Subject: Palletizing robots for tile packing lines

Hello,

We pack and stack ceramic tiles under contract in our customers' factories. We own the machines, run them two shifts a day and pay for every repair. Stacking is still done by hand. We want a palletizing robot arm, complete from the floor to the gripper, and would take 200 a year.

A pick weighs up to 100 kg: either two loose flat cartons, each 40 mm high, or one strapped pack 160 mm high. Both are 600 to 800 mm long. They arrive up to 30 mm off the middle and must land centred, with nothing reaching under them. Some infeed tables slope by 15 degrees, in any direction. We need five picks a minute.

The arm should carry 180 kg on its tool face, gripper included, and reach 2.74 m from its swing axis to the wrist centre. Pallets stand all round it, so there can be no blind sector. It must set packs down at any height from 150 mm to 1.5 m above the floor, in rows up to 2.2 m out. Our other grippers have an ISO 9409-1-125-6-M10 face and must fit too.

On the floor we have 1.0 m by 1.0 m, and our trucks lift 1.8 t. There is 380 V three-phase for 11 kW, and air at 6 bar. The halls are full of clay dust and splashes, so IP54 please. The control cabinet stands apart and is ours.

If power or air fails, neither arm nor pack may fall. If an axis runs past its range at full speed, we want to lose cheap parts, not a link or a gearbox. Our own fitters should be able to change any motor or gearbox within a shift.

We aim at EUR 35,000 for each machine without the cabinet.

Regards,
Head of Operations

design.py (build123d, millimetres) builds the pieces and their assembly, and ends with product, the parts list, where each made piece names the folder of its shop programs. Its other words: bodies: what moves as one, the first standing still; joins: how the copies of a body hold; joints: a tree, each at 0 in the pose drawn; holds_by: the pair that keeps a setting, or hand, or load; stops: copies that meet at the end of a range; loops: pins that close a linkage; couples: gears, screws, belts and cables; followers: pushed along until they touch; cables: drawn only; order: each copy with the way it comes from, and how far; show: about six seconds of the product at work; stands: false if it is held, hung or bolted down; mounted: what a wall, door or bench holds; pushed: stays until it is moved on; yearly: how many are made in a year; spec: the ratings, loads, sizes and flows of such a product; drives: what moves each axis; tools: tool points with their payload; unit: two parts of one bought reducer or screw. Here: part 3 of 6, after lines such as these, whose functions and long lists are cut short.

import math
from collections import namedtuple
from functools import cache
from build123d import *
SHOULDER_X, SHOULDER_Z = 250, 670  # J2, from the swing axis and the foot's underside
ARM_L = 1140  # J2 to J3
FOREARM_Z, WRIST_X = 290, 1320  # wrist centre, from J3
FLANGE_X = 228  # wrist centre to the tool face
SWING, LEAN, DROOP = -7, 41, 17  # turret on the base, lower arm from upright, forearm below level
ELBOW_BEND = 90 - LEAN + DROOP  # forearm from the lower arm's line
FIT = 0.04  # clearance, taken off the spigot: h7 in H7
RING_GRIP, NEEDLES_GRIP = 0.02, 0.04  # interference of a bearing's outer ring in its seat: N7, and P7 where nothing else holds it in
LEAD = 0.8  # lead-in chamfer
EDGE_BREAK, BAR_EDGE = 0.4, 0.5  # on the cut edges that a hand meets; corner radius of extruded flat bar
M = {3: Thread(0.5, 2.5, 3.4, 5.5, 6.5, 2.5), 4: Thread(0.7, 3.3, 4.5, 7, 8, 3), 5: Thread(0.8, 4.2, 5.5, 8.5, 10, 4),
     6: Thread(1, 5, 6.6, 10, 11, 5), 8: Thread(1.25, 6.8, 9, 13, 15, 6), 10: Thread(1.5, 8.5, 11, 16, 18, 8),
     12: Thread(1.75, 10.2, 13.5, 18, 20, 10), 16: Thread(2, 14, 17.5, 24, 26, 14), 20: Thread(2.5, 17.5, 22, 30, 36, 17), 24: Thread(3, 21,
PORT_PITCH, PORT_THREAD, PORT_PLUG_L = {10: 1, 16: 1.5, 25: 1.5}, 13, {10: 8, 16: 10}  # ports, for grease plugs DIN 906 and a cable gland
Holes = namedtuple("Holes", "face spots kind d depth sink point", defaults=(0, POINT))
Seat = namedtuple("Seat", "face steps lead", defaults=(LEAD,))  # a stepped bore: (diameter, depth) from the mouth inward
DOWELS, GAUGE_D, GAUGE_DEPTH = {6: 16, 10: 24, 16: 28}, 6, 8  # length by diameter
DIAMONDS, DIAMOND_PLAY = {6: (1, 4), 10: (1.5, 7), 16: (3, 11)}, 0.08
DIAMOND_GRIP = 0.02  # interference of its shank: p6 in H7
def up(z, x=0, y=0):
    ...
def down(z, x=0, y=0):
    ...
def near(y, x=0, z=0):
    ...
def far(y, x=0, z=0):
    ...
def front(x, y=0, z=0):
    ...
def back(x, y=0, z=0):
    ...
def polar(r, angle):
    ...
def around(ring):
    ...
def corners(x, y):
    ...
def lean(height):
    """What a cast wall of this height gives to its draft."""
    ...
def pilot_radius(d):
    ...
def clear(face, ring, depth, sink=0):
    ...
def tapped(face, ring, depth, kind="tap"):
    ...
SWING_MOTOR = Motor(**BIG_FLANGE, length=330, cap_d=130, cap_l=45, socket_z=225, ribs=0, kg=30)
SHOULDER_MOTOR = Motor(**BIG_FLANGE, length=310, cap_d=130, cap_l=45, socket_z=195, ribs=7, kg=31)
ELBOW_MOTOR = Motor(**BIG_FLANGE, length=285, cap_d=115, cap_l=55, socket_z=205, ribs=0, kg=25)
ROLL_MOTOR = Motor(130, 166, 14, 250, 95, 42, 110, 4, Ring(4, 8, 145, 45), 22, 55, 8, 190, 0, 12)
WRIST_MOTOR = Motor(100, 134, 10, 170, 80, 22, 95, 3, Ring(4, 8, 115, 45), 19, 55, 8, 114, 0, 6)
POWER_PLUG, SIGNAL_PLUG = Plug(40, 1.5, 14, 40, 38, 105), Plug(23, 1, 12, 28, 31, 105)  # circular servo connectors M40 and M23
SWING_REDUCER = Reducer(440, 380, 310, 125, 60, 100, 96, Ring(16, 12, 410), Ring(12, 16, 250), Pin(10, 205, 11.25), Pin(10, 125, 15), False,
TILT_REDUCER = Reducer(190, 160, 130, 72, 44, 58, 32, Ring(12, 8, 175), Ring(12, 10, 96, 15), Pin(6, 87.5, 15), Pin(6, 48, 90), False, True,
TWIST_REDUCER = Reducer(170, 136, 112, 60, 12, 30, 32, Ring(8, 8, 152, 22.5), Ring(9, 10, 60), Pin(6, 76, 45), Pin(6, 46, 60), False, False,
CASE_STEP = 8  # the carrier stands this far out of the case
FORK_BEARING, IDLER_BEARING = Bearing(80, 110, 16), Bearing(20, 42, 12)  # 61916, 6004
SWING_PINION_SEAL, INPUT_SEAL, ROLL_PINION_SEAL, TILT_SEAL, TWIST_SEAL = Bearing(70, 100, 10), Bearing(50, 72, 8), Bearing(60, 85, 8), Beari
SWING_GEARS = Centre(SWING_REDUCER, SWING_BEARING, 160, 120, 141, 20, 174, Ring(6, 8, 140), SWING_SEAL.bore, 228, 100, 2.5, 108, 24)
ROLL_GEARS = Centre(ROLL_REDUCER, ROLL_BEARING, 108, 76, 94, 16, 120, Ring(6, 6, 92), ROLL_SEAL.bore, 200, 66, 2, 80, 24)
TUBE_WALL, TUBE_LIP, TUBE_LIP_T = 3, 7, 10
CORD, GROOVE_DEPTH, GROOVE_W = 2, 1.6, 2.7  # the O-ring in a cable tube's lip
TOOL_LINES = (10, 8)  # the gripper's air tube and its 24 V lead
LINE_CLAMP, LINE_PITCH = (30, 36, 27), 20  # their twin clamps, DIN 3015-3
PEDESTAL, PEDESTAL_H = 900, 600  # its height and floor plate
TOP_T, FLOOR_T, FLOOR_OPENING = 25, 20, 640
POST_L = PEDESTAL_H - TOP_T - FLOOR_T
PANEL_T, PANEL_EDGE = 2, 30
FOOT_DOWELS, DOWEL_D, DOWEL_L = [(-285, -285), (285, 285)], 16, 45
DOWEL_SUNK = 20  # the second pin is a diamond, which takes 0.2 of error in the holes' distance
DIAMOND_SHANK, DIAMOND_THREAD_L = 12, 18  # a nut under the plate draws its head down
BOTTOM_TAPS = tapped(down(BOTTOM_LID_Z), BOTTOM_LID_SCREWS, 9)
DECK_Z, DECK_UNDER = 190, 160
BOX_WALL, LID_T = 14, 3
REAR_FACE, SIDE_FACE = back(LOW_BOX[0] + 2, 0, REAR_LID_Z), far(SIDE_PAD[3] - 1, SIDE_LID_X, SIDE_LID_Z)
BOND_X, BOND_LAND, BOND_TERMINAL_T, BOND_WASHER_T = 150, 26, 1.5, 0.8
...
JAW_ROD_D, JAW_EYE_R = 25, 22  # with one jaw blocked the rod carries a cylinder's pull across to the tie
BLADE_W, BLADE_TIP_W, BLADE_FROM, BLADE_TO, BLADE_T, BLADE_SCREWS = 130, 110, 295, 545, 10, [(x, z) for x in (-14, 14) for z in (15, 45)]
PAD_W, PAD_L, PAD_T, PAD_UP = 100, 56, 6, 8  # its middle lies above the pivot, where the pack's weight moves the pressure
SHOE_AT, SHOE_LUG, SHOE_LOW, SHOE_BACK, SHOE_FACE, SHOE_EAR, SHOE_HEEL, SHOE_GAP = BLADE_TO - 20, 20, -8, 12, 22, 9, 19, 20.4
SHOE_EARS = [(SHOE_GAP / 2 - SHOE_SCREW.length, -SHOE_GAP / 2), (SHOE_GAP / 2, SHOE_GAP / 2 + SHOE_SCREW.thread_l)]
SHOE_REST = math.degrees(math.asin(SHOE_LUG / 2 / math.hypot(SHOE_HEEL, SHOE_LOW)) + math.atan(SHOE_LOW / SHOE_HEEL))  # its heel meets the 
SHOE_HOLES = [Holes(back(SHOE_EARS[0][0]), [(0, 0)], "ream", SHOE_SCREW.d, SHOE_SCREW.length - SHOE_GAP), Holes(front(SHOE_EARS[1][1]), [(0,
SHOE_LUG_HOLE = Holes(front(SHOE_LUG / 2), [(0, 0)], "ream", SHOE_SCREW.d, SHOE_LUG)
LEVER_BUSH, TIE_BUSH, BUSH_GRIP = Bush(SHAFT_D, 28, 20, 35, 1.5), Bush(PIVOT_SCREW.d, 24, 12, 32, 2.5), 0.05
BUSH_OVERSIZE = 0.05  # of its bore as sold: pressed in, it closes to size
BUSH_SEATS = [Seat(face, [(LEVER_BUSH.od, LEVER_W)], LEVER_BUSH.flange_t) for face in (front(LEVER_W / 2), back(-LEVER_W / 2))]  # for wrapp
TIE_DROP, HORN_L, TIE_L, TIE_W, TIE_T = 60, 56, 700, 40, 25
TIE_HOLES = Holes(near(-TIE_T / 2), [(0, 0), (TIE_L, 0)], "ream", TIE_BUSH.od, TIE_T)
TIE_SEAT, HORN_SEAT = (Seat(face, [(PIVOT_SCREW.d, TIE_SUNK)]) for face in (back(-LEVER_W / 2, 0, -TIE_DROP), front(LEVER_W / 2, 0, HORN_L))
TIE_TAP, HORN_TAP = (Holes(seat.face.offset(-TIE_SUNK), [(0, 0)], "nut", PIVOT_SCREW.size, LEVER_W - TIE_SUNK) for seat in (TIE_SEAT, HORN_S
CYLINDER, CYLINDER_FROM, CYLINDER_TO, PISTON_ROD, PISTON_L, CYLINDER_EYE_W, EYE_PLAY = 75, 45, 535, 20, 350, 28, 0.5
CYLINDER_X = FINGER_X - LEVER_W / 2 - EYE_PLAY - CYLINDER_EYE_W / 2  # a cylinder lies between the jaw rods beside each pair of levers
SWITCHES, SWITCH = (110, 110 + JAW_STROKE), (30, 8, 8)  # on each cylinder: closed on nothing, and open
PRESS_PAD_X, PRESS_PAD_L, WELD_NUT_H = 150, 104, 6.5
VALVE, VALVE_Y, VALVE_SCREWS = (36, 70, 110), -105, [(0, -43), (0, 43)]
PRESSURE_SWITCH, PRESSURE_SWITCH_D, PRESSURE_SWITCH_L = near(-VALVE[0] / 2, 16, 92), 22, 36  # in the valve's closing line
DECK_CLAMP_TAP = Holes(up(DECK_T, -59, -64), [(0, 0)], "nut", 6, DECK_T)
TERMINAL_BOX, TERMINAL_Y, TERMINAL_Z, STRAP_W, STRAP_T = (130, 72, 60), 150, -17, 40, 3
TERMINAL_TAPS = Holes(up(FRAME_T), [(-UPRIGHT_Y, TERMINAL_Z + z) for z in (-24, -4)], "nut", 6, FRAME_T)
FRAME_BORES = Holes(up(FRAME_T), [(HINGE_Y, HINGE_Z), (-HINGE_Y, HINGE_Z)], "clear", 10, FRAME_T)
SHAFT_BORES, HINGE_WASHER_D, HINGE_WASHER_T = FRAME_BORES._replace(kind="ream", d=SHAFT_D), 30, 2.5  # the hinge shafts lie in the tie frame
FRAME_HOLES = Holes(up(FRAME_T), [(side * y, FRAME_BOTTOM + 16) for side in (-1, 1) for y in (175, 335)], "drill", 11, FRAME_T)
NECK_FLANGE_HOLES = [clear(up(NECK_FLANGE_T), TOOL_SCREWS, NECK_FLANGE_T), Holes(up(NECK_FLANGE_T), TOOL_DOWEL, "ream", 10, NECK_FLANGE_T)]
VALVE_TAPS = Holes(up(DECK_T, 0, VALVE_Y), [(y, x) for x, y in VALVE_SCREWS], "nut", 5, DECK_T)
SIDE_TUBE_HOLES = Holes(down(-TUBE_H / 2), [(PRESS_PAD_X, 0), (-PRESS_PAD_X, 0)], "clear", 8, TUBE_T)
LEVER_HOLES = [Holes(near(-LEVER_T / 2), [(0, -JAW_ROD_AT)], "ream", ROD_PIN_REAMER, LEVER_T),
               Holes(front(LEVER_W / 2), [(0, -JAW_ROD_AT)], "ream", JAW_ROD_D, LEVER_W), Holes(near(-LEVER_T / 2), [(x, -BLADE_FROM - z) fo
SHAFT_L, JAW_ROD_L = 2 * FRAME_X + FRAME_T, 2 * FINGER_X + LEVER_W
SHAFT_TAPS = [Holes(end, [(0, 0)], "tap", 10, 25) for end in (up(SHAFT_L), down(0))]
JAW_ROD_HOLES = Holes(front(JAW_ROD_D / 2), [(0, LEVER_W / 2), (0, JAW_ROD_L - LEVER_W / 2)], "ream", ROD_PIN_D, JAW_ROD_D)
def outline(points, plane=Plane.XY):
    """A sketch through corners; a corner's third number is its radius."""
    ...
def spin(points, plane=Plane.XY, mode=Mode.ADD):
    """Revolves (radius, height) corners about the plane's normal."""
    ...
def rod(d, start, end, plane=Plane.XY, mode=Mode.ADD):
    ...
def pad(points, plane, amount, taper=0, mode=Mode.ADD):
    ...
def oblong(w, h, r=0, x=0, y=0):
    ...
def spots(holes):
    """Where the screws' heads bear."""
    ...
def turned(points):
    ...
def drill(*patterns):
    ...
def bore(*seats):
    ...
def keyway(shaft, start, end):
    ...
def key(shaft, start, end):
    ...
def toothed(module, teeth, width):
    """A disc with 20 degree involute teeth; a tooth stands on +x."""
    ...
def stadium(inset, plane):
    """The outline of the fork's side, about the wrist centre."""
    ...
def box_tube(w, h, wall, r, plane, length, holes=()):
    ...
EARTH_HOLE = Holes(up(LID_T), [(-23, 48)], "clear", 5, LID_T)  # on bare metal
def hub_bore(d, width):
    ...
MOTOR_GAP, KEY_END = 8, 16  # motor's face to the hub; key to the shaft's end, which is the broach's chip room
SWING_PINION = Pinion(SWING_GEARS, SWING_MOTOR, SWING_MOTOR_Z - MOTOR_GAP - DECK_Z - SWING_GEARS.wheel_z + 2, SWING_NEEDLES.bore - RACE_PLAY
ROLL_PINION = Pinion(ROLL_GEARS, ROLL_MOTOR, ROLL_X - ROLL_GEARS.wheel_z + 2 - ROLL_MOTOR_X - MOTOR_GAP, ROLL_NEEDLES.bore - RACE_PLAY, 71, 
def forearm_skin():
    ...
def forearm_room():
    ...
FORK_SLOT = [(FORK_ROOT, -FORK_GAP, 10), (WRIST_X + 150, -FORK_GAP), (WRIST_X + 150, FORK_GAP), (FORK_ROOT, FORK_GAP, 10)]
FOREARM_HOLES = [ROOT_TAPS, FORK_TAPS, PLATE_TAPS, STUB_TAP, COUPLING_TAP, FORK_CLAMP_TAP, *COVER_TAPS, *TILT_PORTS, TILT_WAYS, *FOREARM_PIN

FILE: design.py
def make_forearm():
    with BuildPart() as forearm:
        add(forearm_skin())
        add(forearm_room(), mode=Mode.SUBTRACT)
        extrude(outline(FORK_SLOT), FORK_R + 5, both=True, mode=Mode.SUBTRACT)
        bore(ROOT_SEAT, FORK_SEAT, PLATE_SEAT, STUB_SEAT, FAR_SEAT)
        drill(*FOREARM_HOLES)
    return forearm.part


@cache
def cover_casting():
    with BuildPart() as cover:
        loft([stadium(inset, up(z)) for z, inset in COVER_STEPS], ruled=True)
        loft([stadium(inset, up(z)) for z, inset in COVER_ROOM], ruled=True, mode=Mode.SUBTRACT)
    return cover.part


def wrist_cover(*holes):
    with BuildPart() as cover:
        add(cover_casting())
        with BuildSketch(up(COVER_LAND)):
            for share, angle in COVER_SCREW_WAYS:
                SlotCenterPoint(cover_spot(share, angle, 8), cover_spot(share, angle), SCALLOP_W)
        extrude(amount=COVER_STEPS[-1][0], mode=Mode.SUBTRACT)
        for x, diameter, depth in COVER_RELIEFS:
            rod(diameter, 0, depth, up(0, x), Mode.SUBTRACT)
        drill(COVER_HOLES, *holes)
    return cover.part


def make_wrist_cover():
    return wrist_cover()


def make_far_wrist_cover():
    return wrist_cover(COVER_PORT)


def make_tilt_motor_plate():
    spigot, top = pilot_radius(PLATE_SPIGOT), PLATE_STEP + PLATE_T
    with BuildPart() as plate:
        spin([(0, 0), (spigot - LEAD, 0), (spigot, LEAD), (spigot, PLATE_STEP), (PLATE_D / 2, PLATE_STEP), (PLATE_D / 2, top - LEAD), (PLATE_D / 2 - LEAD, top), (0, top)])
        bore(PLATE_BORE)
        drill(*PLATE_HOLES)
    return plate.part


def keyed_gear(teeth, shaft):
    with BuildPart() as gear:
        toothed(TILT_MODULE, teeth, TILT_GEAR_W)
        spin(hub_bore(shaft, TILT_GEAR_W), mode=Mode.SUBTRACT)
        keyway(shaft, 0, TILT_GEAR_W)
    return gear.part


def make_tilt_pinion():
    return keyed_gear(TILT_TEETH[0], WRIST_MOTOR.shaft)


TILT_SHAFT = 20


def make_tilt_wheel():
    return keyed_gear(TILT_TEETH[2], TILT_SHAFT)


CLIP_TO = IDLER_SEAT - IDLER_BEARING.width


def make_tilt_idler():
    with BuildPart() as gear:
        toothed(TILT_MODULE, TILT_TEETH[1], TILT_GEAR_W)
        spin(hub_bore(IDLER_BEARING.od - RING_GRIP, IDLER_SEAT), mode=Mode.SUBTRACT)
        rod(CLIP_GROOVE[0], CLIP_TO - CLIP_GROOVE[1], CLIP_TO, mode=Mode.SUBTRACT)
        rod(IDLER_LIP, 0, TILT_GEAR_W, mode=Mode.SUBTRACT)
    return gear.part


STUB_COLLAR_D, STUB_FOOT, STUB_SHOULDER_D = 36, 18, 25


def make_idler_stub():
    r, top = IDLER_BEARING.bore / 2, STUB_COLLAR + IDLER_BEARING.width - 0.2
    with BuildPart() as stub:
        spin([(M[8].clear / 2, -STUB_SPIGOT), (r - FIT / 2 - LEAD, -STUB_SPIGOT), (r - FIT / 2, LEAD - STUB_SPIGOT), (r - FIT / 2, 0), (STUB_COLLAR_D / 2, 0),
              (STUB_COLLAR_D / 2, STUB_FOOT), (STUB_SHOULDER_D / 2, STUB_FOOT), (STUB_SHOULDER_D / 2, STUB_COLLAR), (r, STUB_COLLAR), (r, top - LEAD), (r - LEAD, top), (M[8].clear / 2, top)])
    return stub.part


def make_trunnion():
    r, inner, top = FORK_BEARING.bore / 2 - FIT / 4, TRUNNION_BORE / 2, TRUNNION_L + TRUNNION_HEAD_T
    with BuildPart() as trunnion:
        spin([(inner, 0), (r - LEAD, 0), (r, LEAD), (r, TRUNNION_L), (TRUNNION_HEAD / 2, TRUNNION_L), (TRUNNION_HEAD / 2, top - LEAD), (TRUNNION_HEAD / 2 - LEAD, top), (inner + 2, top), (inner, top - 2)])
        drill(TRUNNION_HOLES)
    return trunnion.part


@cache
def body_skin():
    with BuildPart() as skin:
        spin([(0, -BODY_Y), (BODY_R - lean(BODY_Y), -BODY_Y, 6), (BODY_R, 0), (BODY_R - lean(BODY_Y), BODY_Y, 6), (0, BODY_Y)], far(0))
        rod(2 * BODY_Y - 1, 0, NOSE_FROM, front(0))
    return skin.part


def make_tilting_body():
    with BuildPart() as body:
        add(body_skin())
        spin(BODY_ROOM, front(0), Mode.SUBTRACT)
        bore(BODY_TILT_SEAT, BODY_FAR_SEAT, BODY_NOSE_SEAT)
        drill(BODY_TILT_TAPS, BODY_FAR_TAPS, BODY_NOSE_TAPS, *BODY_PINS, BODY_GAUGE)
    return body.part


NOSE_FRONT = Seat(up(NOSE_L), [(TWIST_REDUCER.body, TWIST_REDUCER.length - TWIST_REDUCER.high + 1)])
NOSE_BACK = Seat(down(-NOSE_SPIGOT), [(WRIST_MOTOR.spigot, 4), (TWIST_SEAL.od, 18), (38, NOSE_L)])

def make_nose():
    r, spigot = NOSE_R, pilot_radius(BODY_NOSE_SEAT.steps[0][0])
    with BuildPart() as nose:
        spin([(0, -NOSE_SPIGOT), (spigot - LEAD, -NOSE_SPIGOT), (spigot, LEAD - NOSE_SPIGOT), (spigot, 0), (r, 0), (r, NOSE_L), (0, NOSE_L)])
        bore(NOSE_FRONT, NOSE_BACK)
        pad(oblong(NOSE_FLAT, NOSE_FLAT), NOSE_CLAMP_TAP.face, 2, mode=Mode.SUBTRACT)
        drill(*NOSE_HOLES, *NOSE_PORTS, *NOSE_PINS, NOSE_GAUGE, NOSE_CLAMP_TAP)
    return nose.part


TOOL_FRONT, TOOL_BACK = Seat(up(TOOL_T), [(TOOL_REGISTER, TOOL_REGISTER_DEPTH)]), Seat(down(-TOOL_LIP), [(TWIST_REDUCER.carrier, TOOL_LIP)])


def make_tool_flange():
    with BuildPart() as flange:
        spin([(0, -TOOL_LIP), (TOOL_D / 2, -TOOL_LIP), (TOOL_D / 2, TOOL_T - LEAD), (TOOL_D / 2 - LEAD, TOOL_T), (0, TOOL_T)])
        bore(TOOL_FRONT, TOOL_BACK)
        drill(*TOOL_HOLES, TOOL_PIN, TOOL_GAUGE)
    return flange.part


# ================================================================ gripper
NECK_SPIGOT_H, NECK_BORE = 4, 60


def make_neck_flange():
    r = TOOL_REGISTER / 2 - FIT
    with BuildPart() as flange:
        spin([(NECK_BORE / 2, -NECK_SPIGOT_H), (r - LEAD, -NECK_SPIGOT_H), (r, LEAD - NECK_SPIGOT_H), (r, 0), (TOOL_D / 2, 0), (TOOL_D / 2, NECK_FLANGE_T - LEAD),
              (TOOL_D / 2 - LEAD, NECK_FLANGE_T), (NECK_BORE / 2, NECK_FLANGE_T)])
        drill(*NECK_FLANGE_HOLES)
    return flange.part


def make_neck_tube():
    with BuildPart() as tube:
        rod(NECK_D, 0, NECK_L)
        rod(NECK_D - 2 * NECK_WALL, 0, NECK_L, mode=Mode.SUBTRACT)
    return tube.part


DECK_ACCESS = Holes(up(DECK_T), around(TOOL_SCREWS), "drill", 18, DECK_T)  # for the driver


def make_deck():
    with BuildPart() as deck:
        pad(oblong(DECK_X + 30, DECK_Y - 16, 10), up(0), DECK_T)
        drill(DECK_ACCESS, VALVE_TAPS, DECK_CLAMP_TAP, Holes(up(DECK_T), [(0, 0)], "drill", NECK_BORE, DECK_T))
    return deck.part


def frame_corners(saddle):
    """saddle: the height of the top edge between the uprights."""
    inner, outer = UPRIGHT_Y - UPRIGHT_W / 2, UPRIGHT_Y + UPRIGHT_W / 2
    half = [(ARCH_W / 2, FRAME_BOTTOM + ARCH_H, 12), (ARCH_W / 2, FRAME_BOTTOM, 5), (HINGE_Y + 10, FRAME_BOTTOM, 8), (HINGE_Y + 10, FRAME_TOP, 8), (outer, FRAME_TOP, 10),
            (outer, HINGE_Z - 60, 20), (HINGE_Y + 26, HINGE_Z - 20, 15), (HINGE_Y + 26, HINGE_Z + 26, 22), (inner, HINGE_Z + 26, 8), (inner, saddle, 15)]
    return half + [(-y, *rest) for y, *rest in half[::-1]]


def make_end_frame():
    with BuildPart() as frame:
        pad(frame_corners(FRAME_TOP), up(0), FRAME_T)
        drill(FRAME_BORES, FRAME_HOLES, TERMINAL_TAPS)
    return frame.part


def make_tie_frame():
    rail_bottom = HINGE_Z - RAIL_H
    with BuildPart() as frame:
        pad(frame_corners(HINGE_Z), up(0), FRAME_T)
        pad(oblong(2 * UPRIGHT_Y - UPRIGHT_W, rail_bottom - FRAME_TOP, 15, 0, (rail_bottom + FRAME_TOP) / 2), up(0), FRAME_T, mode=Mode.SUBTRACT)
        drill(SHAFT_BORES, FRAME_HOLES)
    return frame.part


def make_side_tube():
    return box_tube(TUBE_W, TUBE_H, TUBE_T, TUBE_R, front(-FRAME_X), 2 * FRAME_X, [SIDE_TUBE_HOLES])


def make_middle_tube():
    return box_tube(TUBE_W, TUBE_H, TUBE_T, TUBE_R, front(-FRAME_X), 2 * FRAME_X)


def ground_rod(d, length, *holes):
    r = pilot_radius(d)
    with BuildPart() as shaft:
        spin([(0, 0), (r - LEAD, 0), (r, LEAD), (r, length - LEAD), (r - LEAD, length), (0, length)])
        drill(*holes)
    return shaft.part


def make_hinge_shaft():
    return ground_rod(SHAFT_D, SHAFT_L, *SHAFT_TAPS)


def make_jaw_rod():
    return ground_rod(JAW_ROD_D, JAW_ROD_L, JAW_ROD_HOLES)


def lever_bar(head, seats=(), taps=()):
    with BuildPart() as lever:
        pad(oblong(LEVER_W, LEVER_T, BAR_EDGE), up(-LEVER_L), LEVER_L + head)
        bore(*BUSH_SEATS, *seats)
        drill(*LEVER_HOLES, *taps)
    return lever.part


def make_lever():
    return lever_bar(LEVER_HEAD)


def make_tie_lever():
    return lever_bar(LEVER_HEAD, [TIE_SEAT], [TIE_TAP])


def make_horn_lever():
    return lever_bar(HORN_L + LEVER_HEAD, [HORN_SEAT], [HORN_TAP])


def make_tie():
    with BuildPart() as tie:
        pad(oblong(TIE_T, TIE_W, BAR_EDGE), front(-LEVER_HEAD), TIE_L + 2 * LEVER_HEAD)
        drill(TIE_HOLES)
    return tie.part


def make_shoe_lug():
    with BuildPart() as lug:
        Box(SHOE_LUG, SHOE_LUG, SHOE_LUG)
        drill(SHOE_LUG_HOLE)
    return lug.part


def make_shoe():
    with BuildPart() as shoe:
        pad(oblong(PAD_W, PAD_L, 0, 0, -PAD_UP), up(SHOE_BACK), SHOE_FACE - SHOE_BACK)
        for start, end in SHOE_EARS:
            pad([(start, -SHOE_EAR), (end, -SHOE_EAR), (end, SHOE_HEEL), (start, SHOE_HEEL)], up(SHOE_LOW), SHOE_BACK - SHOE_LOW)
        drill(*SHOE_HOLES)
    return shoe.part


BLADE_HOLES = Holes(up(BLADE_T), [(x, -z) for x, z in BLADE_SCREWS], "clear", 8, BLADE_T)


def make_blade():
    end = BLADE_FROM - BLADE_TO
    with BuildPart() as blade:
        pad([(BLADE_W / 2, 0, 12), (-BLADE_W / 2, 0, 12), (-BLADE_TIP_W / 2, end, 10), (BLADE_TIP_W / 2, end, 10)], up(0), BLADE_T)
        drill(BLADE_HOLES)
    return blade.part


def make_grip_pad():
    with BuildPart() as rubber:
        pad(oblong(PAD_W, PAD_L, 8), up(0), PAD_T)
    return rubber.part


# ================================================================ bought parts
@cache
def screw(size, length):
    """ISO 4762."""
    r, head = size / 2, M[size].head / 2
    with BuildPart() as part:
        spin([(0, -length), (r * 0.85, -length), (r, r * 0.15 - length), (r, 0), (head, 0), (head, size * 0.9), (head - size * 0.1, size), (0, size)])
        with BuildSketch(up(size)):
            RegularPolygon(M[size].socket / 2, 6, major_radius=False)
        extrude(amount=-0.55 * size, mode=Mode.SUBTRACT)
    return part.part


@cache
def button_screw(size, length):
    """ISO 7380."""
    with BuildPart() as part:
        spin([(0, -length), (size / 2, -length), (size / 2, 0), (size * 0.875, 0), (size * 0.875, size * 0.12), (size * 0.66, size * 0.42), (size * 0.38, size * 0.55), (0, size * 0.55)])
        with BuildSketch(up(size * 0.55)):
            RegularPolygon(size * 0.3, 6, major_radius=False)
        extrude(amount=-0.35 * size, mode=Mode.SUBTRACT)
    return part.part


@cache
def washer(bore_d, od, thickness):
    with BuildPart() as part:
        rod(od, 0, thickness)
        rod(bore_d, 0, thickness, mode=Mode.SUBTRACT)
    return part.part


@cache
def nut(size, flats, height):
    with BuildPart() as part:
        with BuildSketch():
            RegularPolygon(flats / 2, 6, major_radius=False)
            Circle(size / 2, mode=Mode.SUBTRACT)
        extrude(amount=height)
    return part.part


def dowel(d, length):
    return turned(((0, 0), (d / 2 - LEAD, 0), (d / 2, 2), (d / 2, length - 2), (d / 2 - LEAD, length), (0, length)))


DIAMOND_TIP = DOWEL_SUNK - TOP_T - 14


def relieve(d, start, end):
    """Leaves a pin's head two lands to bear on, which look along y."""
    r, (land, width) = (d - DIAMOND_PLAY) / 2, DIAMONDS[d]
    for side in (-1, 1):
        pad([(side * x, y) for x, y in ((land / 2, r), (width / 2, 0), (land / 2, -r), (d, -r), (d, r))], up(start), end - start, mode=Mode.SUBTRACT)


def diamond_pin():
    r, shank, tip = (DOWEL_D - DIAMOND_PLAY) / 2, DIAMOND_SHANK / 2, DIAMOND_TIP
    with BuildPart() as pin:
        spin([(0, tip), (shank - LEAD, tip), (shank, tip + LEAD), (shank, DOWEL_SUNK), (r, DOWEL_SUNK), (r, DOWEL_L - 4), (r - 1.5, DOWEL_L), (0, DOWEL_L)])
        relieve(DOWEL_D, DOWEL_SUNK, DOWEL_L)
    return pin.part


def diamond_dowel(d):
    """Its lower half is a round shank, which is pressed in."""
    r, shank, length = (d - DIAMOND_PLAY) / 2, (d + DIAMOND_GRIP) / 2, DOWELS[d]
    with BuildPart() as pin:
        spin([(0, 0), (shank - LEAD, 0), (shank, 2), (shank, length / 2), (r, length / 2), (r, length - 2), (r - LEAD, length), (0, length)])
        relieve(d, length / 2, length)
    return pin.part


def bearing_ring(size, outer):
    """The outer ring carries the ball set, which runs in the inner ring's race."""
    r, out, w = size.bore / 2, size.od / 2, size.width
    h, mid = out - r, (r + out) / 2
    with BuildPart() as ring:
        if outer:
            spin([(out - 0.3 * h, 0), (out, 0, 0.6), (out, w, 0.6), (out - 0.3 * h, w)])
            with Locations(up(w / 2)):
                Torus(mid, 0.3 * h)
        else:
            spin([(r, 0, 0.6), (r + 0.3 * h, 0), (r + 0.3 * h, w), (r, w, 0.6)])
            with Locations(up(w / 2)):
                Torus(mid, 0.3 * h + 0.03, mode=Mode.SUBTRACT)
    return ring.part


@cache
def lip_seal(size):
    """DIN 3760 A; the air side lies on z = 0."""
    r, out, w = size.bore / 2, size.od / 2, size.width
    with BuildPart() as seal:
        spin([(r + 0.2 * w, 0), (out - 0.5, 0), (out, 0.1 * w), (out, 0.9 * w), (out - 0.5, w), (out - 2, w), (out - 2, 0.3 * w), (r + 0.35 * w, 0.3 * w), (r + 0.4 * w, 0.9 * w), (r + 0.2 * w, 0.95 * w), (r, 0.7 * w)])
    return seal.part


def motor_rooms(motor):
    """Heights from the flange's face: rotor from, to, brake from, to; and the stator's bore."""
    return motor.flange + 14, motor.length * 0.68, motor.length * 0.68 + 14, motor.length - 10, motor.frame * 0.55


def motor_sockets(motor):
    """Power and brake on the side of the case, encoder on the cap; the small motors have one outlet for all."""
    side, cap = front(motor.frame / 2, 0, motor.socket_z), front(motor.cap_d / 2, 0, motor.length + motor.cap_l / 2)
    return [(side, SIGNAL_PLUG)] if motor is WRIST_MOTOR else [(side, POWER_PLUG), (cap, SIGNAL_PLUG)]


@cache
def motor_case(motor):
    """The flange's face lies on z = 0, the shaft points to -z."""
    w, (rotor_from, rotor_to, brake_from, brake_to, stator) = motor.frame, motor_rooms(motor)
    channel, top = M[motor.screws.size].head / 2 + 5, motor.length + motor.cap_l
    with BuildPart() as case:
        with BuildSketch():
            Rectangle(w, w)
            Circle(motor.corner / 2, mode=Mode.INTERSECT)
        extrude(amount=motor.length)
        with BuildSketch(up(motor.flange)):
            with PolarLocations(motor.screws.circle / 2 + 20, 4, 45):
                RectangleRounded(40 + 2 * channel, 2 * channel + 0.1 * w, channel)
        extrude(amount=motor.length, mode=Mode.SUBTRACT)
        for z in (rotor_to, brake_to - 0.04 * w):  # seams of the brake's housing
            with BuildSketch(up(z)):
                Rectangle(w + 2, w + 2)
                Rectangle(w - 3, w - 3, mode=Mode.SUBTRACT)
            extrude(amount=2.5, mode=Mode.SUBTRACT)
        if motor.ribs:
            with BuildSketch(up(motor.flange + 10)):
                with PolarLocations(w / 2, 4):
                    with GridLocations(1, 14, 1, motor.ribs + 1):
                        Rectangle(8, 6)
            extrude(amount=motor.socket_z - motor.flange - 35, mode=Mode.SUBTRACT)
        spin([(0, motor.length), (motor.cap_d / 2, motor.length), (motor.cap_d / 2, top - 4), (0, top - 4)])
        rod(motor.spigot - FIT, -motor.spigot_h, 0)
        for socket, plug in motor_sockets(motor):
            rod(plug.thread, -5, plug.socket_h, socket)
        if motor is not WRIST_MOTOR:
            for x, y in corners(0.44 * w, 0.24 * w):  # heads of the tie screws
                rod(0.06 * w, 0, 0.03 * w, up(motor.length, x, y))
        journal, hub = motor.shaft / 2 + 2.55, motor.shaft / 2 + 4
        spin([(0, -motor.spigot_h), (journal, -motor.spigot_h), (journal, rotor_from - 0.1), (stator / 2, rotor_from - 0.1), (stator / 2, rotor_to + 0.1), (journal, rotor_to + 0.1),
              (journal, brake_from), (w * 0.4, brake_from), (w * 0.4, brake_to), (hub, brake_to), (hub, motor.length), (motor.cap_d / 2 - 8, motor.length), (motor.cap_d / 2 - 8, top - 4), (0, top - 4)], mode=Mode.SUBTRACT)
        drill(clear(up(motor.flange), motor.screws, motor.flange))
    return case.part


@cache
def motor_rotor(motor):
    rotor_from, rotor_to, _, _, stator = motor_rooms(motor)
    r, journal, shoulder = motor.shaft / 2 - FIT / 4, motor.shaft / 2 + 2.5, -motor.spigot_h - 1 if motor is not WRIST_MOTOR else TILT_GEAR_Y - TILT_MOTOR_Y
    with BuildPart() as rotor:
        spin([(0, -motor.shaft_l), (r - LEAD, -motor.shaft_l), (r, LEAD - motor.shaft_l), (r, shoulder), (journal, shoulder), (journal, rotor_from), (stator / 2 - 1, rotor_from),
              (stator / 2 - 1, rotor_to), (journal, rotor_to), (journal, motor.length - 2), (5, motor.length - 2), (5, motor.length + motor.cap_l / 2), (0, motor.length + motor.cap_l / 2)])
        key(motor.shaft, (2 if motor is WRIST_MOTOR else KEY_END) - motor.shaft_l, shoulder - (1 if motor is WRIST_MOTOR else 10))
        drill(Holes(down(-motor.shaft_l), [(0, 0)], "tap", motor.end_screw, 2.5 * motor.end_screw))
    return rotor.part


def motor_brake(motor):
    _, _, brake_from, brake_to, _ = motor_rooms(motor)
    return turned(((motor.shaft / 2 + 2.6, brake_from), (motor.frame * 0.4, brake_from), (motor.frame * 0.4, brake_to), (motor.shaft / 2 + 2.6, brake_to)))


def motor_encoder(motor):
    """With its lid."""
    top = motor.length + motor.cap_l - 4
    return turned(((5.1, motor.length), (motor.cap_d * 0.3, motor.length), (motor.cap_d * 0.3, top), (motor.cap_d / 2, top), (motor.cap_d / 2, top + 2), (motor.cap_d / 2 - 3, top + 4),
                   (0, top + 4), (0, top - 3), (5.1, top - 3)))


def races(reducer):
    """The two main bearings: half their radial depth, their width, and the height of each."""
    half = round(reducer.carrier / 32)
    return half, 2.4 * half, (CASE_STEP + half, reducer.length - 3.4 * half)


@cache
def main_bearing(reducer):
    half, width, _ = races(reducer)
    r = reducer.carrier / 2
    with BuildPart() as ring:
        spin([(r - half + 0.05, 0.05, 1), (r + half, 0.05, 1), (r + half, width - 0.05, 1), (r - half + 0.05, width - 0.05, 1)])
    return ring.part


def cut_races(reducer):
    half, width, heights = races(reducer)
    for z in heights:
        pad_r = reducer.carrier / 2
        spin([(pad_r - half, z), (pad_r + half, z), (pad_r + half, z + width), (pad_r - half, z + width)], mode=Mode.SUBTRACT)


def case_holes(reducer):
    return tapped(up(reducer.high), reducer.case, reducer.high - reducer.low, "nut") if reducer.case_tapped else \
        clear(up(reducer.high) if reducer is TILT_REDUCER else down(reducer.low), reducer.case, reducer.high - reducer.low)


def carrier_holes(reducer):
    return clear(up(reducer.length), reducer.out, reducer.length, reducer.out.size) if reducer.through else tapped(down(0), reducer.out, 2.4 * reducer.out.size)


def pin_hole(pin, face_z, inward):
    rod(pin.d, face_z, face_z + inward * (DOWELS[pin.d] / 2 + 1), up(0, *polar(pin.radius, pin.angle)), Mode.SUBTRACT)


def reducer_case(reducer):
    r, body, out = reducer.carrier / 2 + 0.3, pilot_radius(reducer.body), reducer.od / 2
    with BuildPart() as case:
        spin([(r, CASE_STEP), (body - LEAD, CASE_STEP), (body, CASE_STEP + LEAD), (body, reducer.low), (out, reducer.low), (out, reducer.high), (body, reducer.high),
              (body, reducer.length - LEAD), (body - LEAD, reducer.length), (r, reducer.length)])
        if reducer.lid:
            rod(reducer.carrier + 2, reducer.length - reducer.lid, reducer.length)
            drill(Holes(up(reducer.length), HUB_PORTS, "drill", 18, reducer.lid))
        cut_races(reducer)
        drill(case_holes(reducer))
        pin_hole(reducer.case_pin, *((reducer.low, 1) if reducer is TILT_REDUCER else (reducer.high, -1)))
    return case.part


SLEEVE_DEPTH = 30  # how far a centre gear reaches into its reducer
SHAFT_COLLAR = (44, 20, 34)  # diameter, from, to: locates the tilt reducer's input shaft


def reducer_carrier(reducer, gears=None):
    r, inner, top = pilot_radius(reducer.carrier), reducer.bore / 2, reducer.length - (reducer.lid + 1 if reducer.lid else 0)
    with BuildPart() as carrier:
        spin([(inner, 0), (r - LEAD, 0), (r, LEAD), (r, top), (inner, top)])
        if reducer is TILT_REDUCER:
            rod(SHAFT_COLLAR[0] + 0.1, SHAFT_COLLAR[1] - 0.05, SHAFT_COLLAR[2] + 0.05, mode=Mode.SUBTRACT)
        if gears:
            rod(gears.tube_d + 2 * TUBE_LIP, 0, TUBE_LIP_T, mode=Mode.SUBTRACT)
            rod(gears.bearing.bore + 0.1, reducer.length - SLEEVE_DEPTH - 0.1, reducer.length, mode=Mode.SUBTRACT)
        if reducer is SWING_REDUCER:
            rod(DRAIN_D, 0, top, up(0, *DRAIN_AT), Mode.SUBTRACT)
        cut_races(reducer)
        drill(carrier_holes(reducer))
        pin_hole(reducer.out_pin, 0, 1)
    return carrier.part


def sleeve_taps(gears):
    return tapped(up(gears.wheel_z), gears.screws, gears.wheel_z - gears.reducer.length - 2, "nut")


def centre_gear(gears):
    """The reducer's hollow input gear; its teeth lie inside the reducer."""
    length, r, inner, seat = gears.reducer.length, gears.bearing.bore / 2, gears.reducer.bore / 2, gears.seat_d / 2 - FIT / 4
    top = gears.bearing_z + gears.bearing.width + 1
    with BuildPart() as sleeve:
        spin([(inner, length - SLEEVE_DEPTH), (r, length - SLEEVE_DEPTH), (r, length + 2), (gears.collar_d / 2, length + 2), (gears.collar_d / 2, gears.wheel_z), (seat, gears.wheel_z),
              (seat, gears.bearing_z), (r, gears.bearing_z), (r, top - 2), (r - 1, top), (inner, top)])
        drill(sleeve_taps(gears))
    return sleeve.part


# from the motor's face: where the screw's head bears, and where the gear ends
INPUT_ENDS = {"shoulder": (137, 150), "elbow": (99, 99), "twist": (72, 72)}


def input_gear(motor, hub_d, seat, end):
    """A solid reducer's input gear, bored for its motor; z = 0 is the motor's face."""
    r, hub, screw_size = motor.shaft / 2, hub_d / 2, M[motor.end_screw]
    with BuildPart() as gear:
        spin([(r, -MOTOR_GAP), (hub, -MOTOR_GAP), (hub, 3 - end), (hub - 1.5, -end), (screw_size.clear / 2, -end), (screw_size.clear / 2, -motor.shaft_l), (r, -motor.shaft_l)])
        rod(screw_size.sink, -end - 1, -seat, mode=Mode.SUBTRACT)
        if motor is WRIST_MOTOR:
            rod(motor.shaft + 6, TILT_GEAR_Y - TILT_MOTOR_Y - 2, 0, mode=Mode.SUBTRACT)
        keyway(motor.shaft, -motor.shaft_l, -MOTOR_GAP)
    return gear.part


def tilt_input_shaft():
    """Runs in the reducer's own bearings."""
    r, seat = TILT_REDUCER.bore / 2 - 0.05, TILT_Y - TILT_GEAR_Y
    top = seat + TILT_GEAR_W - 1
    with BuildPart() as shaft:
        spin([(0, 10), (r, 10), (r, seat), (TILT_SHAFT / 2 - FIT / 4, seat), (TILT_SHAFT / 2 - FIT / 4, top), (0, top)])
        rod(*SHAFT_COLLAR)
        key(TILT_SHAFT, seat + 1, top - 1)
        drill(Holes(up(top), [(0, 0)], "tap", 8, 20))
    return shaft.part


def angled_plug(size):
    """Screws onto a motor's socket; the lead leaves along +x."""
    r, ring = size.d / 2, size.thread / 2 + 3.5
    with BuildPart() as plug:
        spin([(0, 2), (ring, 2), (ring, size.socket_h + 2), (r, size.socket_h + 3), (r, size.rise + r, 8), (0, size.rise + r)])
        spin([(0, 0), (r - 1, 0), (r - 1, size.length - 30), (r - 3, size.length - 26), (r - 4, size.length), (0, size.length)], front(0, 0, size.rise))
        rod(size.thread, 0, size.socket_h, mode=Mode.SUBTRACT)
    return plug.part


STRAIGHT_PLUG_L = 46


def straight_plug():
    inner, r, depth = SIGNAL_PLUG.thread / 2, SIGNAL_PLUG.d / 2, SIGNAL_PLUG.socket_h
    return turned(((inner, 2), (r, 2), (r, 30), (9, STRAIGHT_PLUG_L), (0, STRAIGHT_PLUG_L), (0, depth), (inner, depth)))


COUPLING_L, COUPLING_AXIS, COUPLING_FOOT = 80, (-24, 15), 3


def coupling():
    """Plug and socket in line, on a foot."""
    r, half = SIGNAL_PLUG.d / 2, COUPLING_L / 2
    with BuildPart() as part:
        spin([(0, -half), (9, -half), (r - 1, 12 - half), (r - 1, -8), (r, -8), (r, 8), (r - 1, 8), (r - 1, half - 12), (9, half), (0, half)], front(0, *COUPLING_AXIS))
        pad(oblong(14, 38, 3, 0, -11), up(0), COUPLING_FOOT)
        drill(Holes(up(COUPLING_FOOT), [(0, 0)], "clear", 5, COUPLING_FOOT))
    return part.part


POWER_INSERT_L = 20


def power_inlet():
    """Its flange lies on z = 0; its modules pass through the plate."""
    w, length, height = POWER_INLET
    with BuildPart() as part:
        pad(oblong(w, length, 4), up(0), POWER_FLANGE_T)
        pad(oblong(w, length - 22, 5), up(0), height)
        pad(oblong(w - 7, length - 29, 2), up(height), -12, mode=Mode.SUBTRACT)
        pad(oblong(POWER_CUTOUT[0] - 1, POWER_CUTOUT[1] - 1, 2), up(0), -POWER_INSERT_L)
        drill(Holes(up(POWER_FLANGE_T), POWER_SCREWS, "clear", 4, POWER_FLANGE_T))
    return part.part


def inlet(d):
    """A bulkhead socket: its collar lies on z = 0, its thread passes through the plate."""
    return turned(((0, -14), (d / 2, -14), (d / 2, 0), (d / 2 + 5, 0), (d / 2 + 5, 5), (d / 2, 5), (d / 2, 26), (d / 2 - 3, 26), (d / 2 - 3, 10), (0, 10)))


def standoff():
    with BuildPart() as part:
        add(nut(3, 5.5, STANDOFF_H))
        rod(3, -LID_T, 1)
    return part.part


@cache
def port_plug(d):
    """DIN 906, flush; its thread's taper is left out."""
    with BuildPart() as part:
        rod(d, -1 - PORT_PLUG_L[d], -1)
        with BuildSketch():
            RegularPolygon(d / 4, 6, major_radius=False)
        extrude(amount=-1 - PORT_PLUG_L[d] / 2, mode=Mode.SUBTRACT)
    return part.part


def ring_terminal():
    with BuildPart() as part:
        rod(10, 0, 1)
        pad(oblong(10, 5, 0, 5), up(0), 1)
        rod(5.6, 8, 16, front(0, 0, 3))
        rod(5.3, 0, 1, mode=Mode.SUBTRACT)
    return part.part


BOND_LEAD = (-24, 0, 5)  # where the lead leaves its terminal


def bond_terminal():
    with BuildPart() as part:
        rod(16, 0, BOND_TERMINAL_T)
        pad(oblong(12, 7, 0, -6), up(0), BOND_TERMINAL_T)
        rod(7.6, BOND_LEAD[0], -10, front(0, 0, BOND_LEAD[2]))
        rod(8.4, 0, BOND_TERMINAL_T, mode=Mode.SUBTRACT)
    return part.part


def pillar():
    with BuildPart() as part:
        add(nut(6, 10, PILLAR_H))
        rod(6, -10, PILLAR_H - 14)
    return part.part


BOX_LUG_T, ENTRY_H, ENTRY_PITCH = 4, 16, 21  # the grommets of a cable entry frame hold one lead each
GLANDS = {12: (15, 17), 16: (18, 21), 25: (30, 26), 40: (46, 35), 50: (55, 39)}  # by thread: across flats, height
TURRET_ENTRY, TURRET_GLANDS = near(-TURRET_BOX[1] / 2, 54, 42), [(far(TURRET_BOX[1] / 2, 46, HARNESS_CLAMP.height / 2), 50)]
WEB_ENTRY, WEB_GLANDS = front(WEB_BOX[0] / 2, -12, FOREARM_Z - WEB_TOP), [(far(WEB_BOX[1] / 2, 0, 75), 50), (back(-WEB_BOX[0] / 2, 0, 70), 40)]
# the incoming lead and the right cylinder's two switches; underneath, the left cylinder's, the pressure switch and the valve
TERMINAL_GLANDS = [*[(up(TERMINAL_BOX[2], x, y), size) for x, y, size in ((30, 0, 16), (-45, 18, 12), (-15, 18, 12))],
                   *[(far(TERMINAL_BOX[1] / 2, x, TERMINAL_BOX[2] / 2), size) for x, size in ((-36, 12), (-10, 12), (16, 12), (44, 16))]]


def gland(face, size):
    flats, height = GLANDS[size]
    pad([polar(flats / math.sqrt(3), 60 * k) for k in range(6)], face, height / 4)
    spin([(0, 0), (flats / 2 - 1, 0), (flats / 2 - 1, height, flats / 6), (0, height)], face)


def junction_box(size, lugs, entry, glands):
    with BuildPart() as box:
        pad(oblong(*size[:2], 6), up(0), size[2])
        for x, y in lugs:
            pad(oblong(abs(x) + 16, 18, 8, x / 2, y) if abs(x) > size[0] / 2 else oblong(18, 32, 8, x, y - 8), up(0), BOX_LUG_T)
        pad(oblong(2 * ENTRY_PITCH + 2, 2 * ENTRY_PITCH + 2, 3), entry, ENTRY_H - 4)
        for x, y in corners(ENTRY_PITCH / 2, ENTRY_PITCH / 2):
            pad(oblong(ENTRY_PITCH - 2, ENTRY_PITCH - 2, 4, x, y), entry, ENTRY_H)
        for face, thread_d in glands:
            gland(face, thread_d)
        drill(Holes(up(BOX_LUG_T), lugs, "clear", 6, BOX_LUG_T))
    return box.part


STRAP_HOLES = Holes(up(STRAP_T), [(x + TERMINAL_Y, TERMINAL_Z - z) for x, z in TERMINAL_TAPS.spots], "clear", 6, STRAP_T)


def terminal_box():
    w, h, depth = TERMINAL_BOX
    reach = UPRIGHT_Y + 14 - TERMINAL_Y
    with BuildPart() as box:
        pad(oblong(w, h, 5), up(0), depth)
        pad(oblong(reach, STRAP_W, 5, -reach / 2, 14), up(0), STRAP_T)
        for face, thread_d in TERMINAL_GLANDS:
            gland(face, thread_d)
        drill(STRAP_HOLES)
    return box.part


GLAND_HOLES = Holes(up(6), HARNESS_TAPS.spots, "clear", 6, 6)

def flanged_gland():
    with BuildPart() as part:
        pad(oblong(70, 70, 8), up(0), GLAND_HOLES.depth)
        gland(up(GLAND_HOLES.depth), 50)
        rod(HARNESS_D, 0, 50, mode=Mode.SUBTRACT)
        drill(GLAND_HOLES)
    return part.part


GLAND_THREAD_L, GLAND_WAYS = 8, (-5, 5.5)


def line_gland():
    """Its insert grips the air tube and the lead."""
    with BuildPart() as part:
        gland(up(0), COVER_PORT.d)
        rod(COVER_PORT.d, -GLAND_THREAD_L, 0)
        for d, y in zip(TOOL_LINES, GLAND_WAYS):
            rod(d, -GLAND_THREAD_L, GLANDS[COVER_PORT.d][1], up(0, 0, y), Mode.SUBTRACT)
    return part.part


def needle_bearing(size):
    """Without an inner ring: its needles run on the pinion's hardened hub."""
    r, out = (size.bore + FIT) / 2, size.od / 2
    return turned(((r, 0), (out, 0, 1), (out, size.width, 1), (r, size.width)))


def o_ring(bore_d):
    with BuildPart() as ring:
        Torus((bore_d + CORD) / 2, CORD / 2)
    return ring.part


def circlip():
    """DIN 472, sprung into its groove."""
    outer = CLIP_GROOVE[0] / 2
    with BuildPart() as ring:
        with BuildSketch():
            Circle(outer)
            with Locations((0, -0.8)):
                Circle(outer - 3.3, mode=Mode.SUBTRACT)
            with Locations((0, 4.5 - outer)):
                Rectangle(17, 5)
                Rectangle(7, 12, mode=Mode.SUBTRACT)
                with GridLocations(12, 1, 2, 1):
                    Circle(1.25, mode=Mode.SUBTRACT)
        extrude(amount=CLIP_T)
    return ring.part


def grommet():
    r, inner = GROMMET_HOLE / 2, HARNESS_D / 2 + 1
    return turned(((inner, -3), (r + 4, -3), (r + 4, 0), (r, 0), (r, LID_T), (r + 4, LID_T), (r + 4, LID_T + 3), (inner, LID_T + 3)))


def clamp_holes(size):
    return Holes(up(size.height), [(0, size.pitch / 2), (0, -size.pitch / 2)], "clear", 6, size.height, 6)


def pipe_clamp(size):
    with BuildPart() as clamp:
        pad(oblong(30, size.length, 5), up(0), size.height)
        rod(size.bore, -20, 20, front(0, 0, size.height / 2), Mode.SUBTRACT)
        drill(clamp_holes(size))
    return clamp.part


def block_clamp(size, bores, screw_spots):
    """bores: diameter, y, z."""
    with BuildPart() as clamp:
        pad(oblong(*size[:2], 4), up(0), size[2])
        for d, y, z in bores:
            rod(d, -size[0], size[0], front(0, y, z), Mode.SUBTRACT)
        drill(Holes(up(size[2]), screw_spots, "clear", 6, size[2]))
    return clamp.part


LINE_BORES = [(d, side * LINE_PITCH / 2, LINE_CLAMP[2] / 2) for d, side in zip(TOOL_LINES, (-1, 1))]
BASE_BORES = [(d, -inward, BASE_CLAMP[2] / 2 - upward) for d, (inward, upward) in BASE_LINES.items()]


def eye(radius, bore_d, width, mode=Mode.ADD):
    """A pivot's eye about y, at the origin."""
    rod(2 * radius, -width / 2, width / 2, far(0), mode)
    rod(bore_d, -width, width, far(0), Mode.SUBTRACT)


def balancer_cylinder():
    with BuildPart() as cylinder:
        spin([(0, 0), (EYE_W / 2 - 1, 0), (EYE_W / 2 - 1, BALANCER_FROM - 25), (BALANCER_D / 2, BALANCER_FROM), (BALANCER_D / 2, BALANCER_TO, 4), (0, BALANCER_TO)], front(0))
        rod(ROD_D + 0.1, BALANCER_FROM + 12, BALANCER_TO, front(0), Mode.SUBTRACT)
        rod(11, 0, 16, front(BALANCER_TO, 0, 31))  # the charging valve
        eye(EYE_R, PIN_D, EYE_W)
    return cylinder.part


def balancer_rod():
    with BuildPart() as piston:
        spin([(0, 0), (EYE_W / 2 - 1, 0), (EYE_W / 2 - 1, 48), (ROD_D / 2, 56), (ROD_D / 2, ROD_L), (0, ROD_L)], back(0))
        eye(EYE_R, PIN_D, EYE_W)
    return piston.part


CYLINDER_PORTS = (CYLINDER_FROM + 18, CYLINDER_TO - 18)


def air_cylinder():
    """ISO 15552 tandem, with its rear eye at the origin."""
    with BuildPart() as cylinder:
        pad(oblong(CYLINDER - 6, CYLINDER - 6, 18), front(CYLINDER_FROM), CYLINDER_TO - CYLINDER_FROM)
        for x in (CYLINDER_FROM, (CYLINDER_FROM + CYLINDER_TO) / 2 - 18, CYLINDER_TO - 36):
            pad(oblong(CYLINDER, CYLINDER, 10), front(x), 36)
        pad(oblong(CYLINDER_FROM + 2, 30, 0, CYLINDER_FROM / 2), near(CYLINDER_EYE_W / 2 - 1), CYLINDER_EYE_W - 2)
        for x in CYLINDER_PORTS:
            rod(18, CYLINDER / 2 - 2, CYLINDER / 2 + 16, up(0, x))
        rod(PISTON_ROD + 0.1, CYLINDER_TO - 2 * JAW_STROKE, CYLINDER_TO, front(0), Mode.SUBTRACT)
        for x in SWITCHES:
            pad(oblong(*SWITCH[:2], 1, x), up(CYLINDER / 2 - 3), SWITCH[2])
        eye(JAW_EYE_R, JAW_ROD_D, CYLINDER_EYE_W)
    return cylinder.part


def piston_rod():
    with BuildPart() as piston:
        rod(PISTON_ROD, 0, PISTON_L, back(0))
        eye(JAW_EYE_R, JAW_ROD_D, CYLINDER_EYE_W)
    return piston.part


def shoulder_screw(size):
    """The shoulder's end lies on z = 0."""
    r, top = size.d / 2 - FIT / 2, size.length + SHOULDER_PLAY
    with BuildPart() as part:
        spin([(0, -size.thread_l), (size.size / 2, -size.thread_l), (size.size / 2, 0), (r, 0), (r, top), (size.head / 2, top), (size.head / 2, top + size.head_h, 1), (0, top + size.head_h)])
        with BuildSketch(up(top + size.head_h)):
            RegularPolygon(size.socket / 2, 6, major_radius=False)
        extrude(amount=-0.6 * size.head_h, mode=Mode.SUBTRACT)
    return part.part


def flanged_bush(size):
    r, out = (size.bore + BUSH_OVERSIZE) / 2, (size.od + BUSH_GRIP) / 2
    return turned(((r, size.flange_t), (size.flange / 2, size.flange_t), (size.flange / 2, 0), (out, 0), (out, -size.length), (r, -size.length)))


def press_pad():
    return turned(((0, -12), (4, -12), (4, 0), (9, 0), (9, 8), (6, 8), (6, PRESS_PAD_L - 45), (13, PRESS_PAD_L - 40), (24, PRESS_PAD_L - 6), (24, PRESS_PAD_L), (0, PRESS_PAD_L)))


def air_valve():
    with BuildPart() as valve:
        pad(oblong(VALVE[1] + 30, VALVE[0], 4), up(0), 6)
        pad(oblong(VALVE[1], VALVE[0], 3), up(6), VALVE[2])
        rod(PRESSURE_SWITCH_D, 0, PRESSURE_SWITCH_L, PRESSURE_SWITCH)
        drill(Holes(up(6), VALVE_TAPS.spots, "clear", 5, 6))
    return valve.part


def set_screw(size, length):
    """ISO 4026."""
    with BuildPart() as body:
        spin([(0, -length), (size / 2 - 0.6, -length), (size / 2, 0.6 - length), (size / 2, 0), (0, 0)])
        with BuildSketch():
            RegularPolygon(size / 4, 6, major_radius=False)
        extrude(amount=-0.6 * size, mode=Mode.SUBTRACT)
    return body.part


# ================================================================ frames of the links, as posed
BASE = Pos(0, 0, PEDESTAL_H)
TURRET = BASE * Rot(0, 0, SWING)
ARM = TURRET * Pos(SHOULDER_X, 0, SHOULDER_Z) * Rot(0, LEAN - 90, 0)
ELBOW = ARM * Pos(ARM_L, 0, 0) * Rot(0, ELBOW_BEND, 0)
FOREARM = ELBOW * Pos(0, 0, FOREARM_Z)
WRIST = FOREARM * Pos(WRIST_X, 0, 0) * Rot(0, 90 - DROOP, 0)
GRIPPER = Pos((WRIST * Pos(FLANGE_X, 0, 0)).position)
FLIP = Rot(180, 0, 0)


def on(frame, plane, turn=0):
    return frame * plane.location * Rot(0, 0, turn)


def lifted(frame, z):
    return frame * Pos(0, 0, z)


def at(frame, *patterns):
    return [frame * spot for holes in patterns for spot in spots(holes)]


def bottomed(frame, seat, step):
    """The floor of one step of a seat."""
    return on(frame, seat.face.offset(-seat.steps[step][1]))


def sealed(frame, seat, seal):
    """A lip seal in a motor's seat, open toward the gearing."""
    return lifted(bottomed(frame, seat, 1), seal.width) * FLIP


SIDES = [Rot(0, 0, 90 * k) for k in range(4)]
PANELS = [side * near(PANEL_T - PEDESTAL / 2, 0, FLOOR_T + POST_L / 2).location for side in SIDES]
REAR_LID_AT, SIDE_LID_AT = on(BASE, REAR_FACE), on(BASE, SIDE_FACE)
BOARD_AT = lifted(REAR_LID_AT * FLIP, STANDOFF_H)
EARTH_AT = SIDE_LID_AT * Pos(*EARTH_HOLE.spots[0], 0) * FLIP
INLET_AT = {name: SIDE_LID_AT * Pos(x, y, LID_T) for name, (x, y) in INLET_SPOTS.items()}
PAWL_AT = on(BASE, PAWL_FACE.offset((PAWL_PLAY + SHOULDER_PLAY) / 2), PAWL_TILT)
BOTTOM_LID_AT, BASE_CLAMP_AT = on(BASE, BOTTOM_TAPS.face), on(BASE, BASE_CLAMP_TAPS.face)
BONDS = at(BASE, *BASE_BOND_TAPS) + at(lifted(BASE, -TOP_T), PEDESTAL_BOND_TAP)
FOOT_PINS = [on(BASE, up(-DOWEL_SUNK, x, y), 45) for x, y in FOOT_DOWELS]
SLUGS, BUFFERS = at(TURRET, *STOP_STUD_TAPS), at(ELBOW, *BUFFER_TAPS)

SWING_CASE, SWING_CARRIER = lifted(TURRET, DECK_Z), lifted(BASE, DECK_Z)
SHOULDER_CASE, SHOULDER_CARRIER = on(ARM, far(CHEEK_Y + CHEEK_WALL)), on(TURRET, far(CHEEK_Y + CHEEK_WALL, SHOULDER_X, SHOULDER_Z))
ELBOW_CASE, ELBOW_CARRIER = on(ELBOW, near(ELBOW_Y)), on(ARM, near(ELBOW_Y, ARM_L))
ROLL_CASE = ROLL_CARRIER = on(FOREARM, back(ROLL_X))
TILT_CASE, TILT_CARRIER = on(FOREARM, near(TILT_Y, WRIST_X)), on(WRIST, near(TILT_Y))
TWIST_CASE, TWIST_CARRIER = on(WRIST, back(TWIST_X)), lifted(GRIPPER, TOOL_T)

SWING_STATOR, SWING_ROTOR = on(TURRET, SWING_MOTOR_FACE, -90), on(TURRET, SWING_MOTOR_FACE, SWING_MOTOR_ANGLE + 180 / SWING_GEARS.pinion)
SHOULDER_STATOR = on(TURRET, CHEEK_FACE, 180)
ELBOW_STATOR = on(ELBOW, ELBOW_MOTOR_FACE)
ROLL_STATOR, ROLL_ROTOR = on(ELBOW, ROLL_MOTOR_FACE, 90), on(ELBOW, ROLL_MOTOR_FACE, 180 / ROLL_GEARS.pinion)
TILT_STATOR, TILT_ROTOR = on(FOREARM, far(TILT_MOTOR_Y, TILT_MOTOR_X), 180), on(FOREARM, far(TILT_MOTOR_Y, TILT_MOTOR_X), -180 / TILT_TEETH[0])
TWIST_STATOR = on(WRIST, back(NOSE_FROM - NOSE_SPIGOT))

SWING_CENTRE = SWING_CASE * Rot(0, 0, SWING_MOTOR_ANGLE)
SWING_WHEEL_AT, ROLL_WHEEL_AT = lifted(SWING_CENTRE, SWING_GEARS.wheel_z), lifted(ROLL_CASE, ROLL_GEARS.wheel_z)
SWING_PINION_AT, ROLL_PINION_AT = lifted(SWING_ROTOR, -MOTOR_GAP - SWING_PINION.length), lifted(ROLL_ROTOR, -MOTOR_GAP - ROLL_PINION.length)
TILT_PINION_AT = on(FOREARM, near(TILT_GEAR_Y, TILT_MOTOR_X), 180 / TILT_TEETH[0])
TILT_WHEEL_AT = on(FOREARM, near(TILT_GEAR_Y, WRIST_X), 180 / TILT_TEETH[2])
IDLER_AT, STUB_AT = on(FOREARM, near(TILT_GEAR_Y, IDLER_X)), on(FOREARM, STUB_SEAT.face)
GEAR_WASHER_T = 4
GEAR_WASHERS = [lifted(TILT_PINION_AT, TILT_GEAR_W), lifted(TILT_WHEEL_AT, TILT_GEAR_W), lifted(STUB_AT, STUB_COLLAR + IDLER_BEARING.width)]
PLATE_AT, TRUNNION_AT, NOSE_AT = on(FOREARM, near(TILT_MOTOR_Y, TILT_MOTOR_X)), on(WRIST, far(-TILT_Y)), on(WRIST, front(NOSE_FROM))
COVERS = [on(FOREARM, holes.face) for holes in COVER_TAPS]
ARM_LID_AT, HUB_LID_AT, GLAND_AT = on(ARM, ARM_LID_TAPS.face), on(ARM, HUB_LID_TAPS.face), on(ARM, HARNESS_FACE)
CLAMP_AT, HARNESS_CLAMP_AT, COUPLING_AT = on(ELBOW, CLAMP_PAD_TAPS.face), on(TURRET, HARNESS_CLAMP_TAPS.face), on(FOREARM, COUPLING_TAP.face)
TURRET_BOX_AT, WEB_BOX_AT = on(TURRET, TURRET_BOX_TAPS.face), on(ELBOW, WEB_BOX_FACE)
PLUGGED = ((SWING_STATOR, SWING_MOTOR, (0, 0)), (SHOULDER_STATOR, SHOULDER_MOTOR, (0, 0)), (ELBOW_STATOR, ELBOW_MOTOR, (0, 0)), (ROLL_STATOR, ROLL_MOTOR, (-60, -55)))
POWER_PLUGS, SIGNAL_PLUGS = ([on(stator, motor_sockets(motor)[k][0], turns[k]) for stator, motor, turns in PLUGGED] for k in (0, 1))
TILT_OUTLET, TWIST_OUTLET = (on(stator, motor_sockets(WRIST_MOTOR)[0][0]) for stator in (TILT_STATOR, TWIST_STATOR))


def doweled(frame, *patterns):
    """A diamond dowel's x lies along the flange's radius."""
    return [on(frame, holes.face) * Pos(x, y, -holes.depth) * Rot(0, 0, math.degrees(math.atan2(y, x))) for holes in patterns for x, y in holes.spots]


BRACKET_PIN_LINE = math.degrees(math.atan2(BRACKET_DOWELS[1][1] - BRACKET_DOWELS[0][1], BRACKET_DOWELS[1][0] - BRACKET_DOWELS[0][0]))  # the diamond gives way along it
BRACKET_PINS_AT = [TURRET * Pos(x, y, TABLE_Z - BRACKET_PINS.depth) * Rot(0, 0, BRACKET_PIN_LINE) for x, y in BRACKET_DOWELS]
REDUCER_DOWELS = doweled(BASE, BASE_PIN) + doweled(TURRET, *TURRET_PINS) + doweled(ARM, *ARM_PINS) + doweled(ELBOW, *ELBOW_PINS) + doweled(FOREARM, FOREARM_PINS[0])
WRIST_DOWELS = doweled(FOREARM, FOREARM_PINS[1]) + doweled(WRIST, *BODY_PINS) + doweled(NOSE_AT, NOSE_PINS[0]) + doweled(TWIST_CARRIER * FLIP, TOOL_PIN)
GREASE_PLUGS = at(TURRET, TABLE_PORTS) + at(ARM, *ARM_PORTS) + at(ELBOW, *ELBOW_PORTS) + at(BASE, DRAIN_PORT)
WRIST_GREASE_PLUGS = at(NOSE_AT, *NOSE_PORTS) + at(FOREARM, *TILT_PORTS)


def aimed(start, end, frame):
    """A place at start whose x points to end, and whose y is the frame's."""
    way, side = (end - start).normalized(), frame.y_axis.direction
    return Plane(start, way, way.cross(side)).location


CLEVIS_AT = on(TURRET, BRACKET_BACK)
ANCHOR, CRANK_PIN = (TURRET * Pos(ANCHOR_X, BALANCER_Y, ANCHOR_Z)).position, on(ARM, far(BALANCER_Y, *CRANK_AT)).position
BALANCER_AT = aimed(ANCHOR, CRANK_PIN, TURRET)
BALANCER_ROD_AT = BALANCER_AT * Pos((CRANK_PIN - ANCHOR).length, 0, 0)
BALANCER_PIN_AT, CRANK_PIN_AT = on(TURRET, far(BALANCER_Y - PIN_GRIP / 2, ANCHOR_X, ANCHOR_Z)), on(ARM, CRANK_PIN_TAP.face)

HALVES = [GRIPPER, GRIPPER * Rot(0, 0, 180)]  # the near jaw and the far one
NECK_AT, DECK_AT = GRIPPER * FLIP, lifted(GRIPPER, BEAM_TOP)
FRAMES = [on(half, front(FRAME_X)) for half in HALVES]  # the tie frame and the open one
HINGE_WASHERS = at(FRAMES[0], SHAFT_BORES)
JAWS = [half * Pos(0, -HINGE_Y, HINGE_Z) * Rot(-JAW_OPEN, 0, 0) for half in HALVES]
LEVERS = [jaw * Pos(x, 0, 0) for jaw in JAWS for x in (-FINGER_X, FINGER_X)]
BLADES = [on(lever, near(-LEVER_T / 2, 0, -BLADE_FROM)) for lever in LEVERS]
SHOE_LUGS = [on(lever, far((SHOE_LUG - LEVER_T) / 2, 0, -SHOE_AT)) for lever in LEVERS]
SHOES = [lug * Rot(-SHOE_REST, 0, 0) for lug in SHOE_LUGS]
JAW_RODS = [on(jaw, front(-JAW_ROD_L / 2, 0, -JAW_ROD_AT)) for jaw in JAWS]
ROD_EYES, REAR_EYES = ([jaw * Pos(way * x, 0, -JAW_ROD_AT) for x in (-CYLINDER_X, CYLINDER_X)] for jaw, way in zip(JAWS, (1, -1)))
CYLINDERS = [aimed(rear.position, end.position, GRIPPER * Rot(0, 0, -90)) for rear, end in zip(REAR_EYES, ROD_EYES)]
PISTONS = [cylinder * Pos((end.position - cylinder.position).length, 0, 0) for cylinder, end in zip(CYLINDERS, ROD_EYES)]
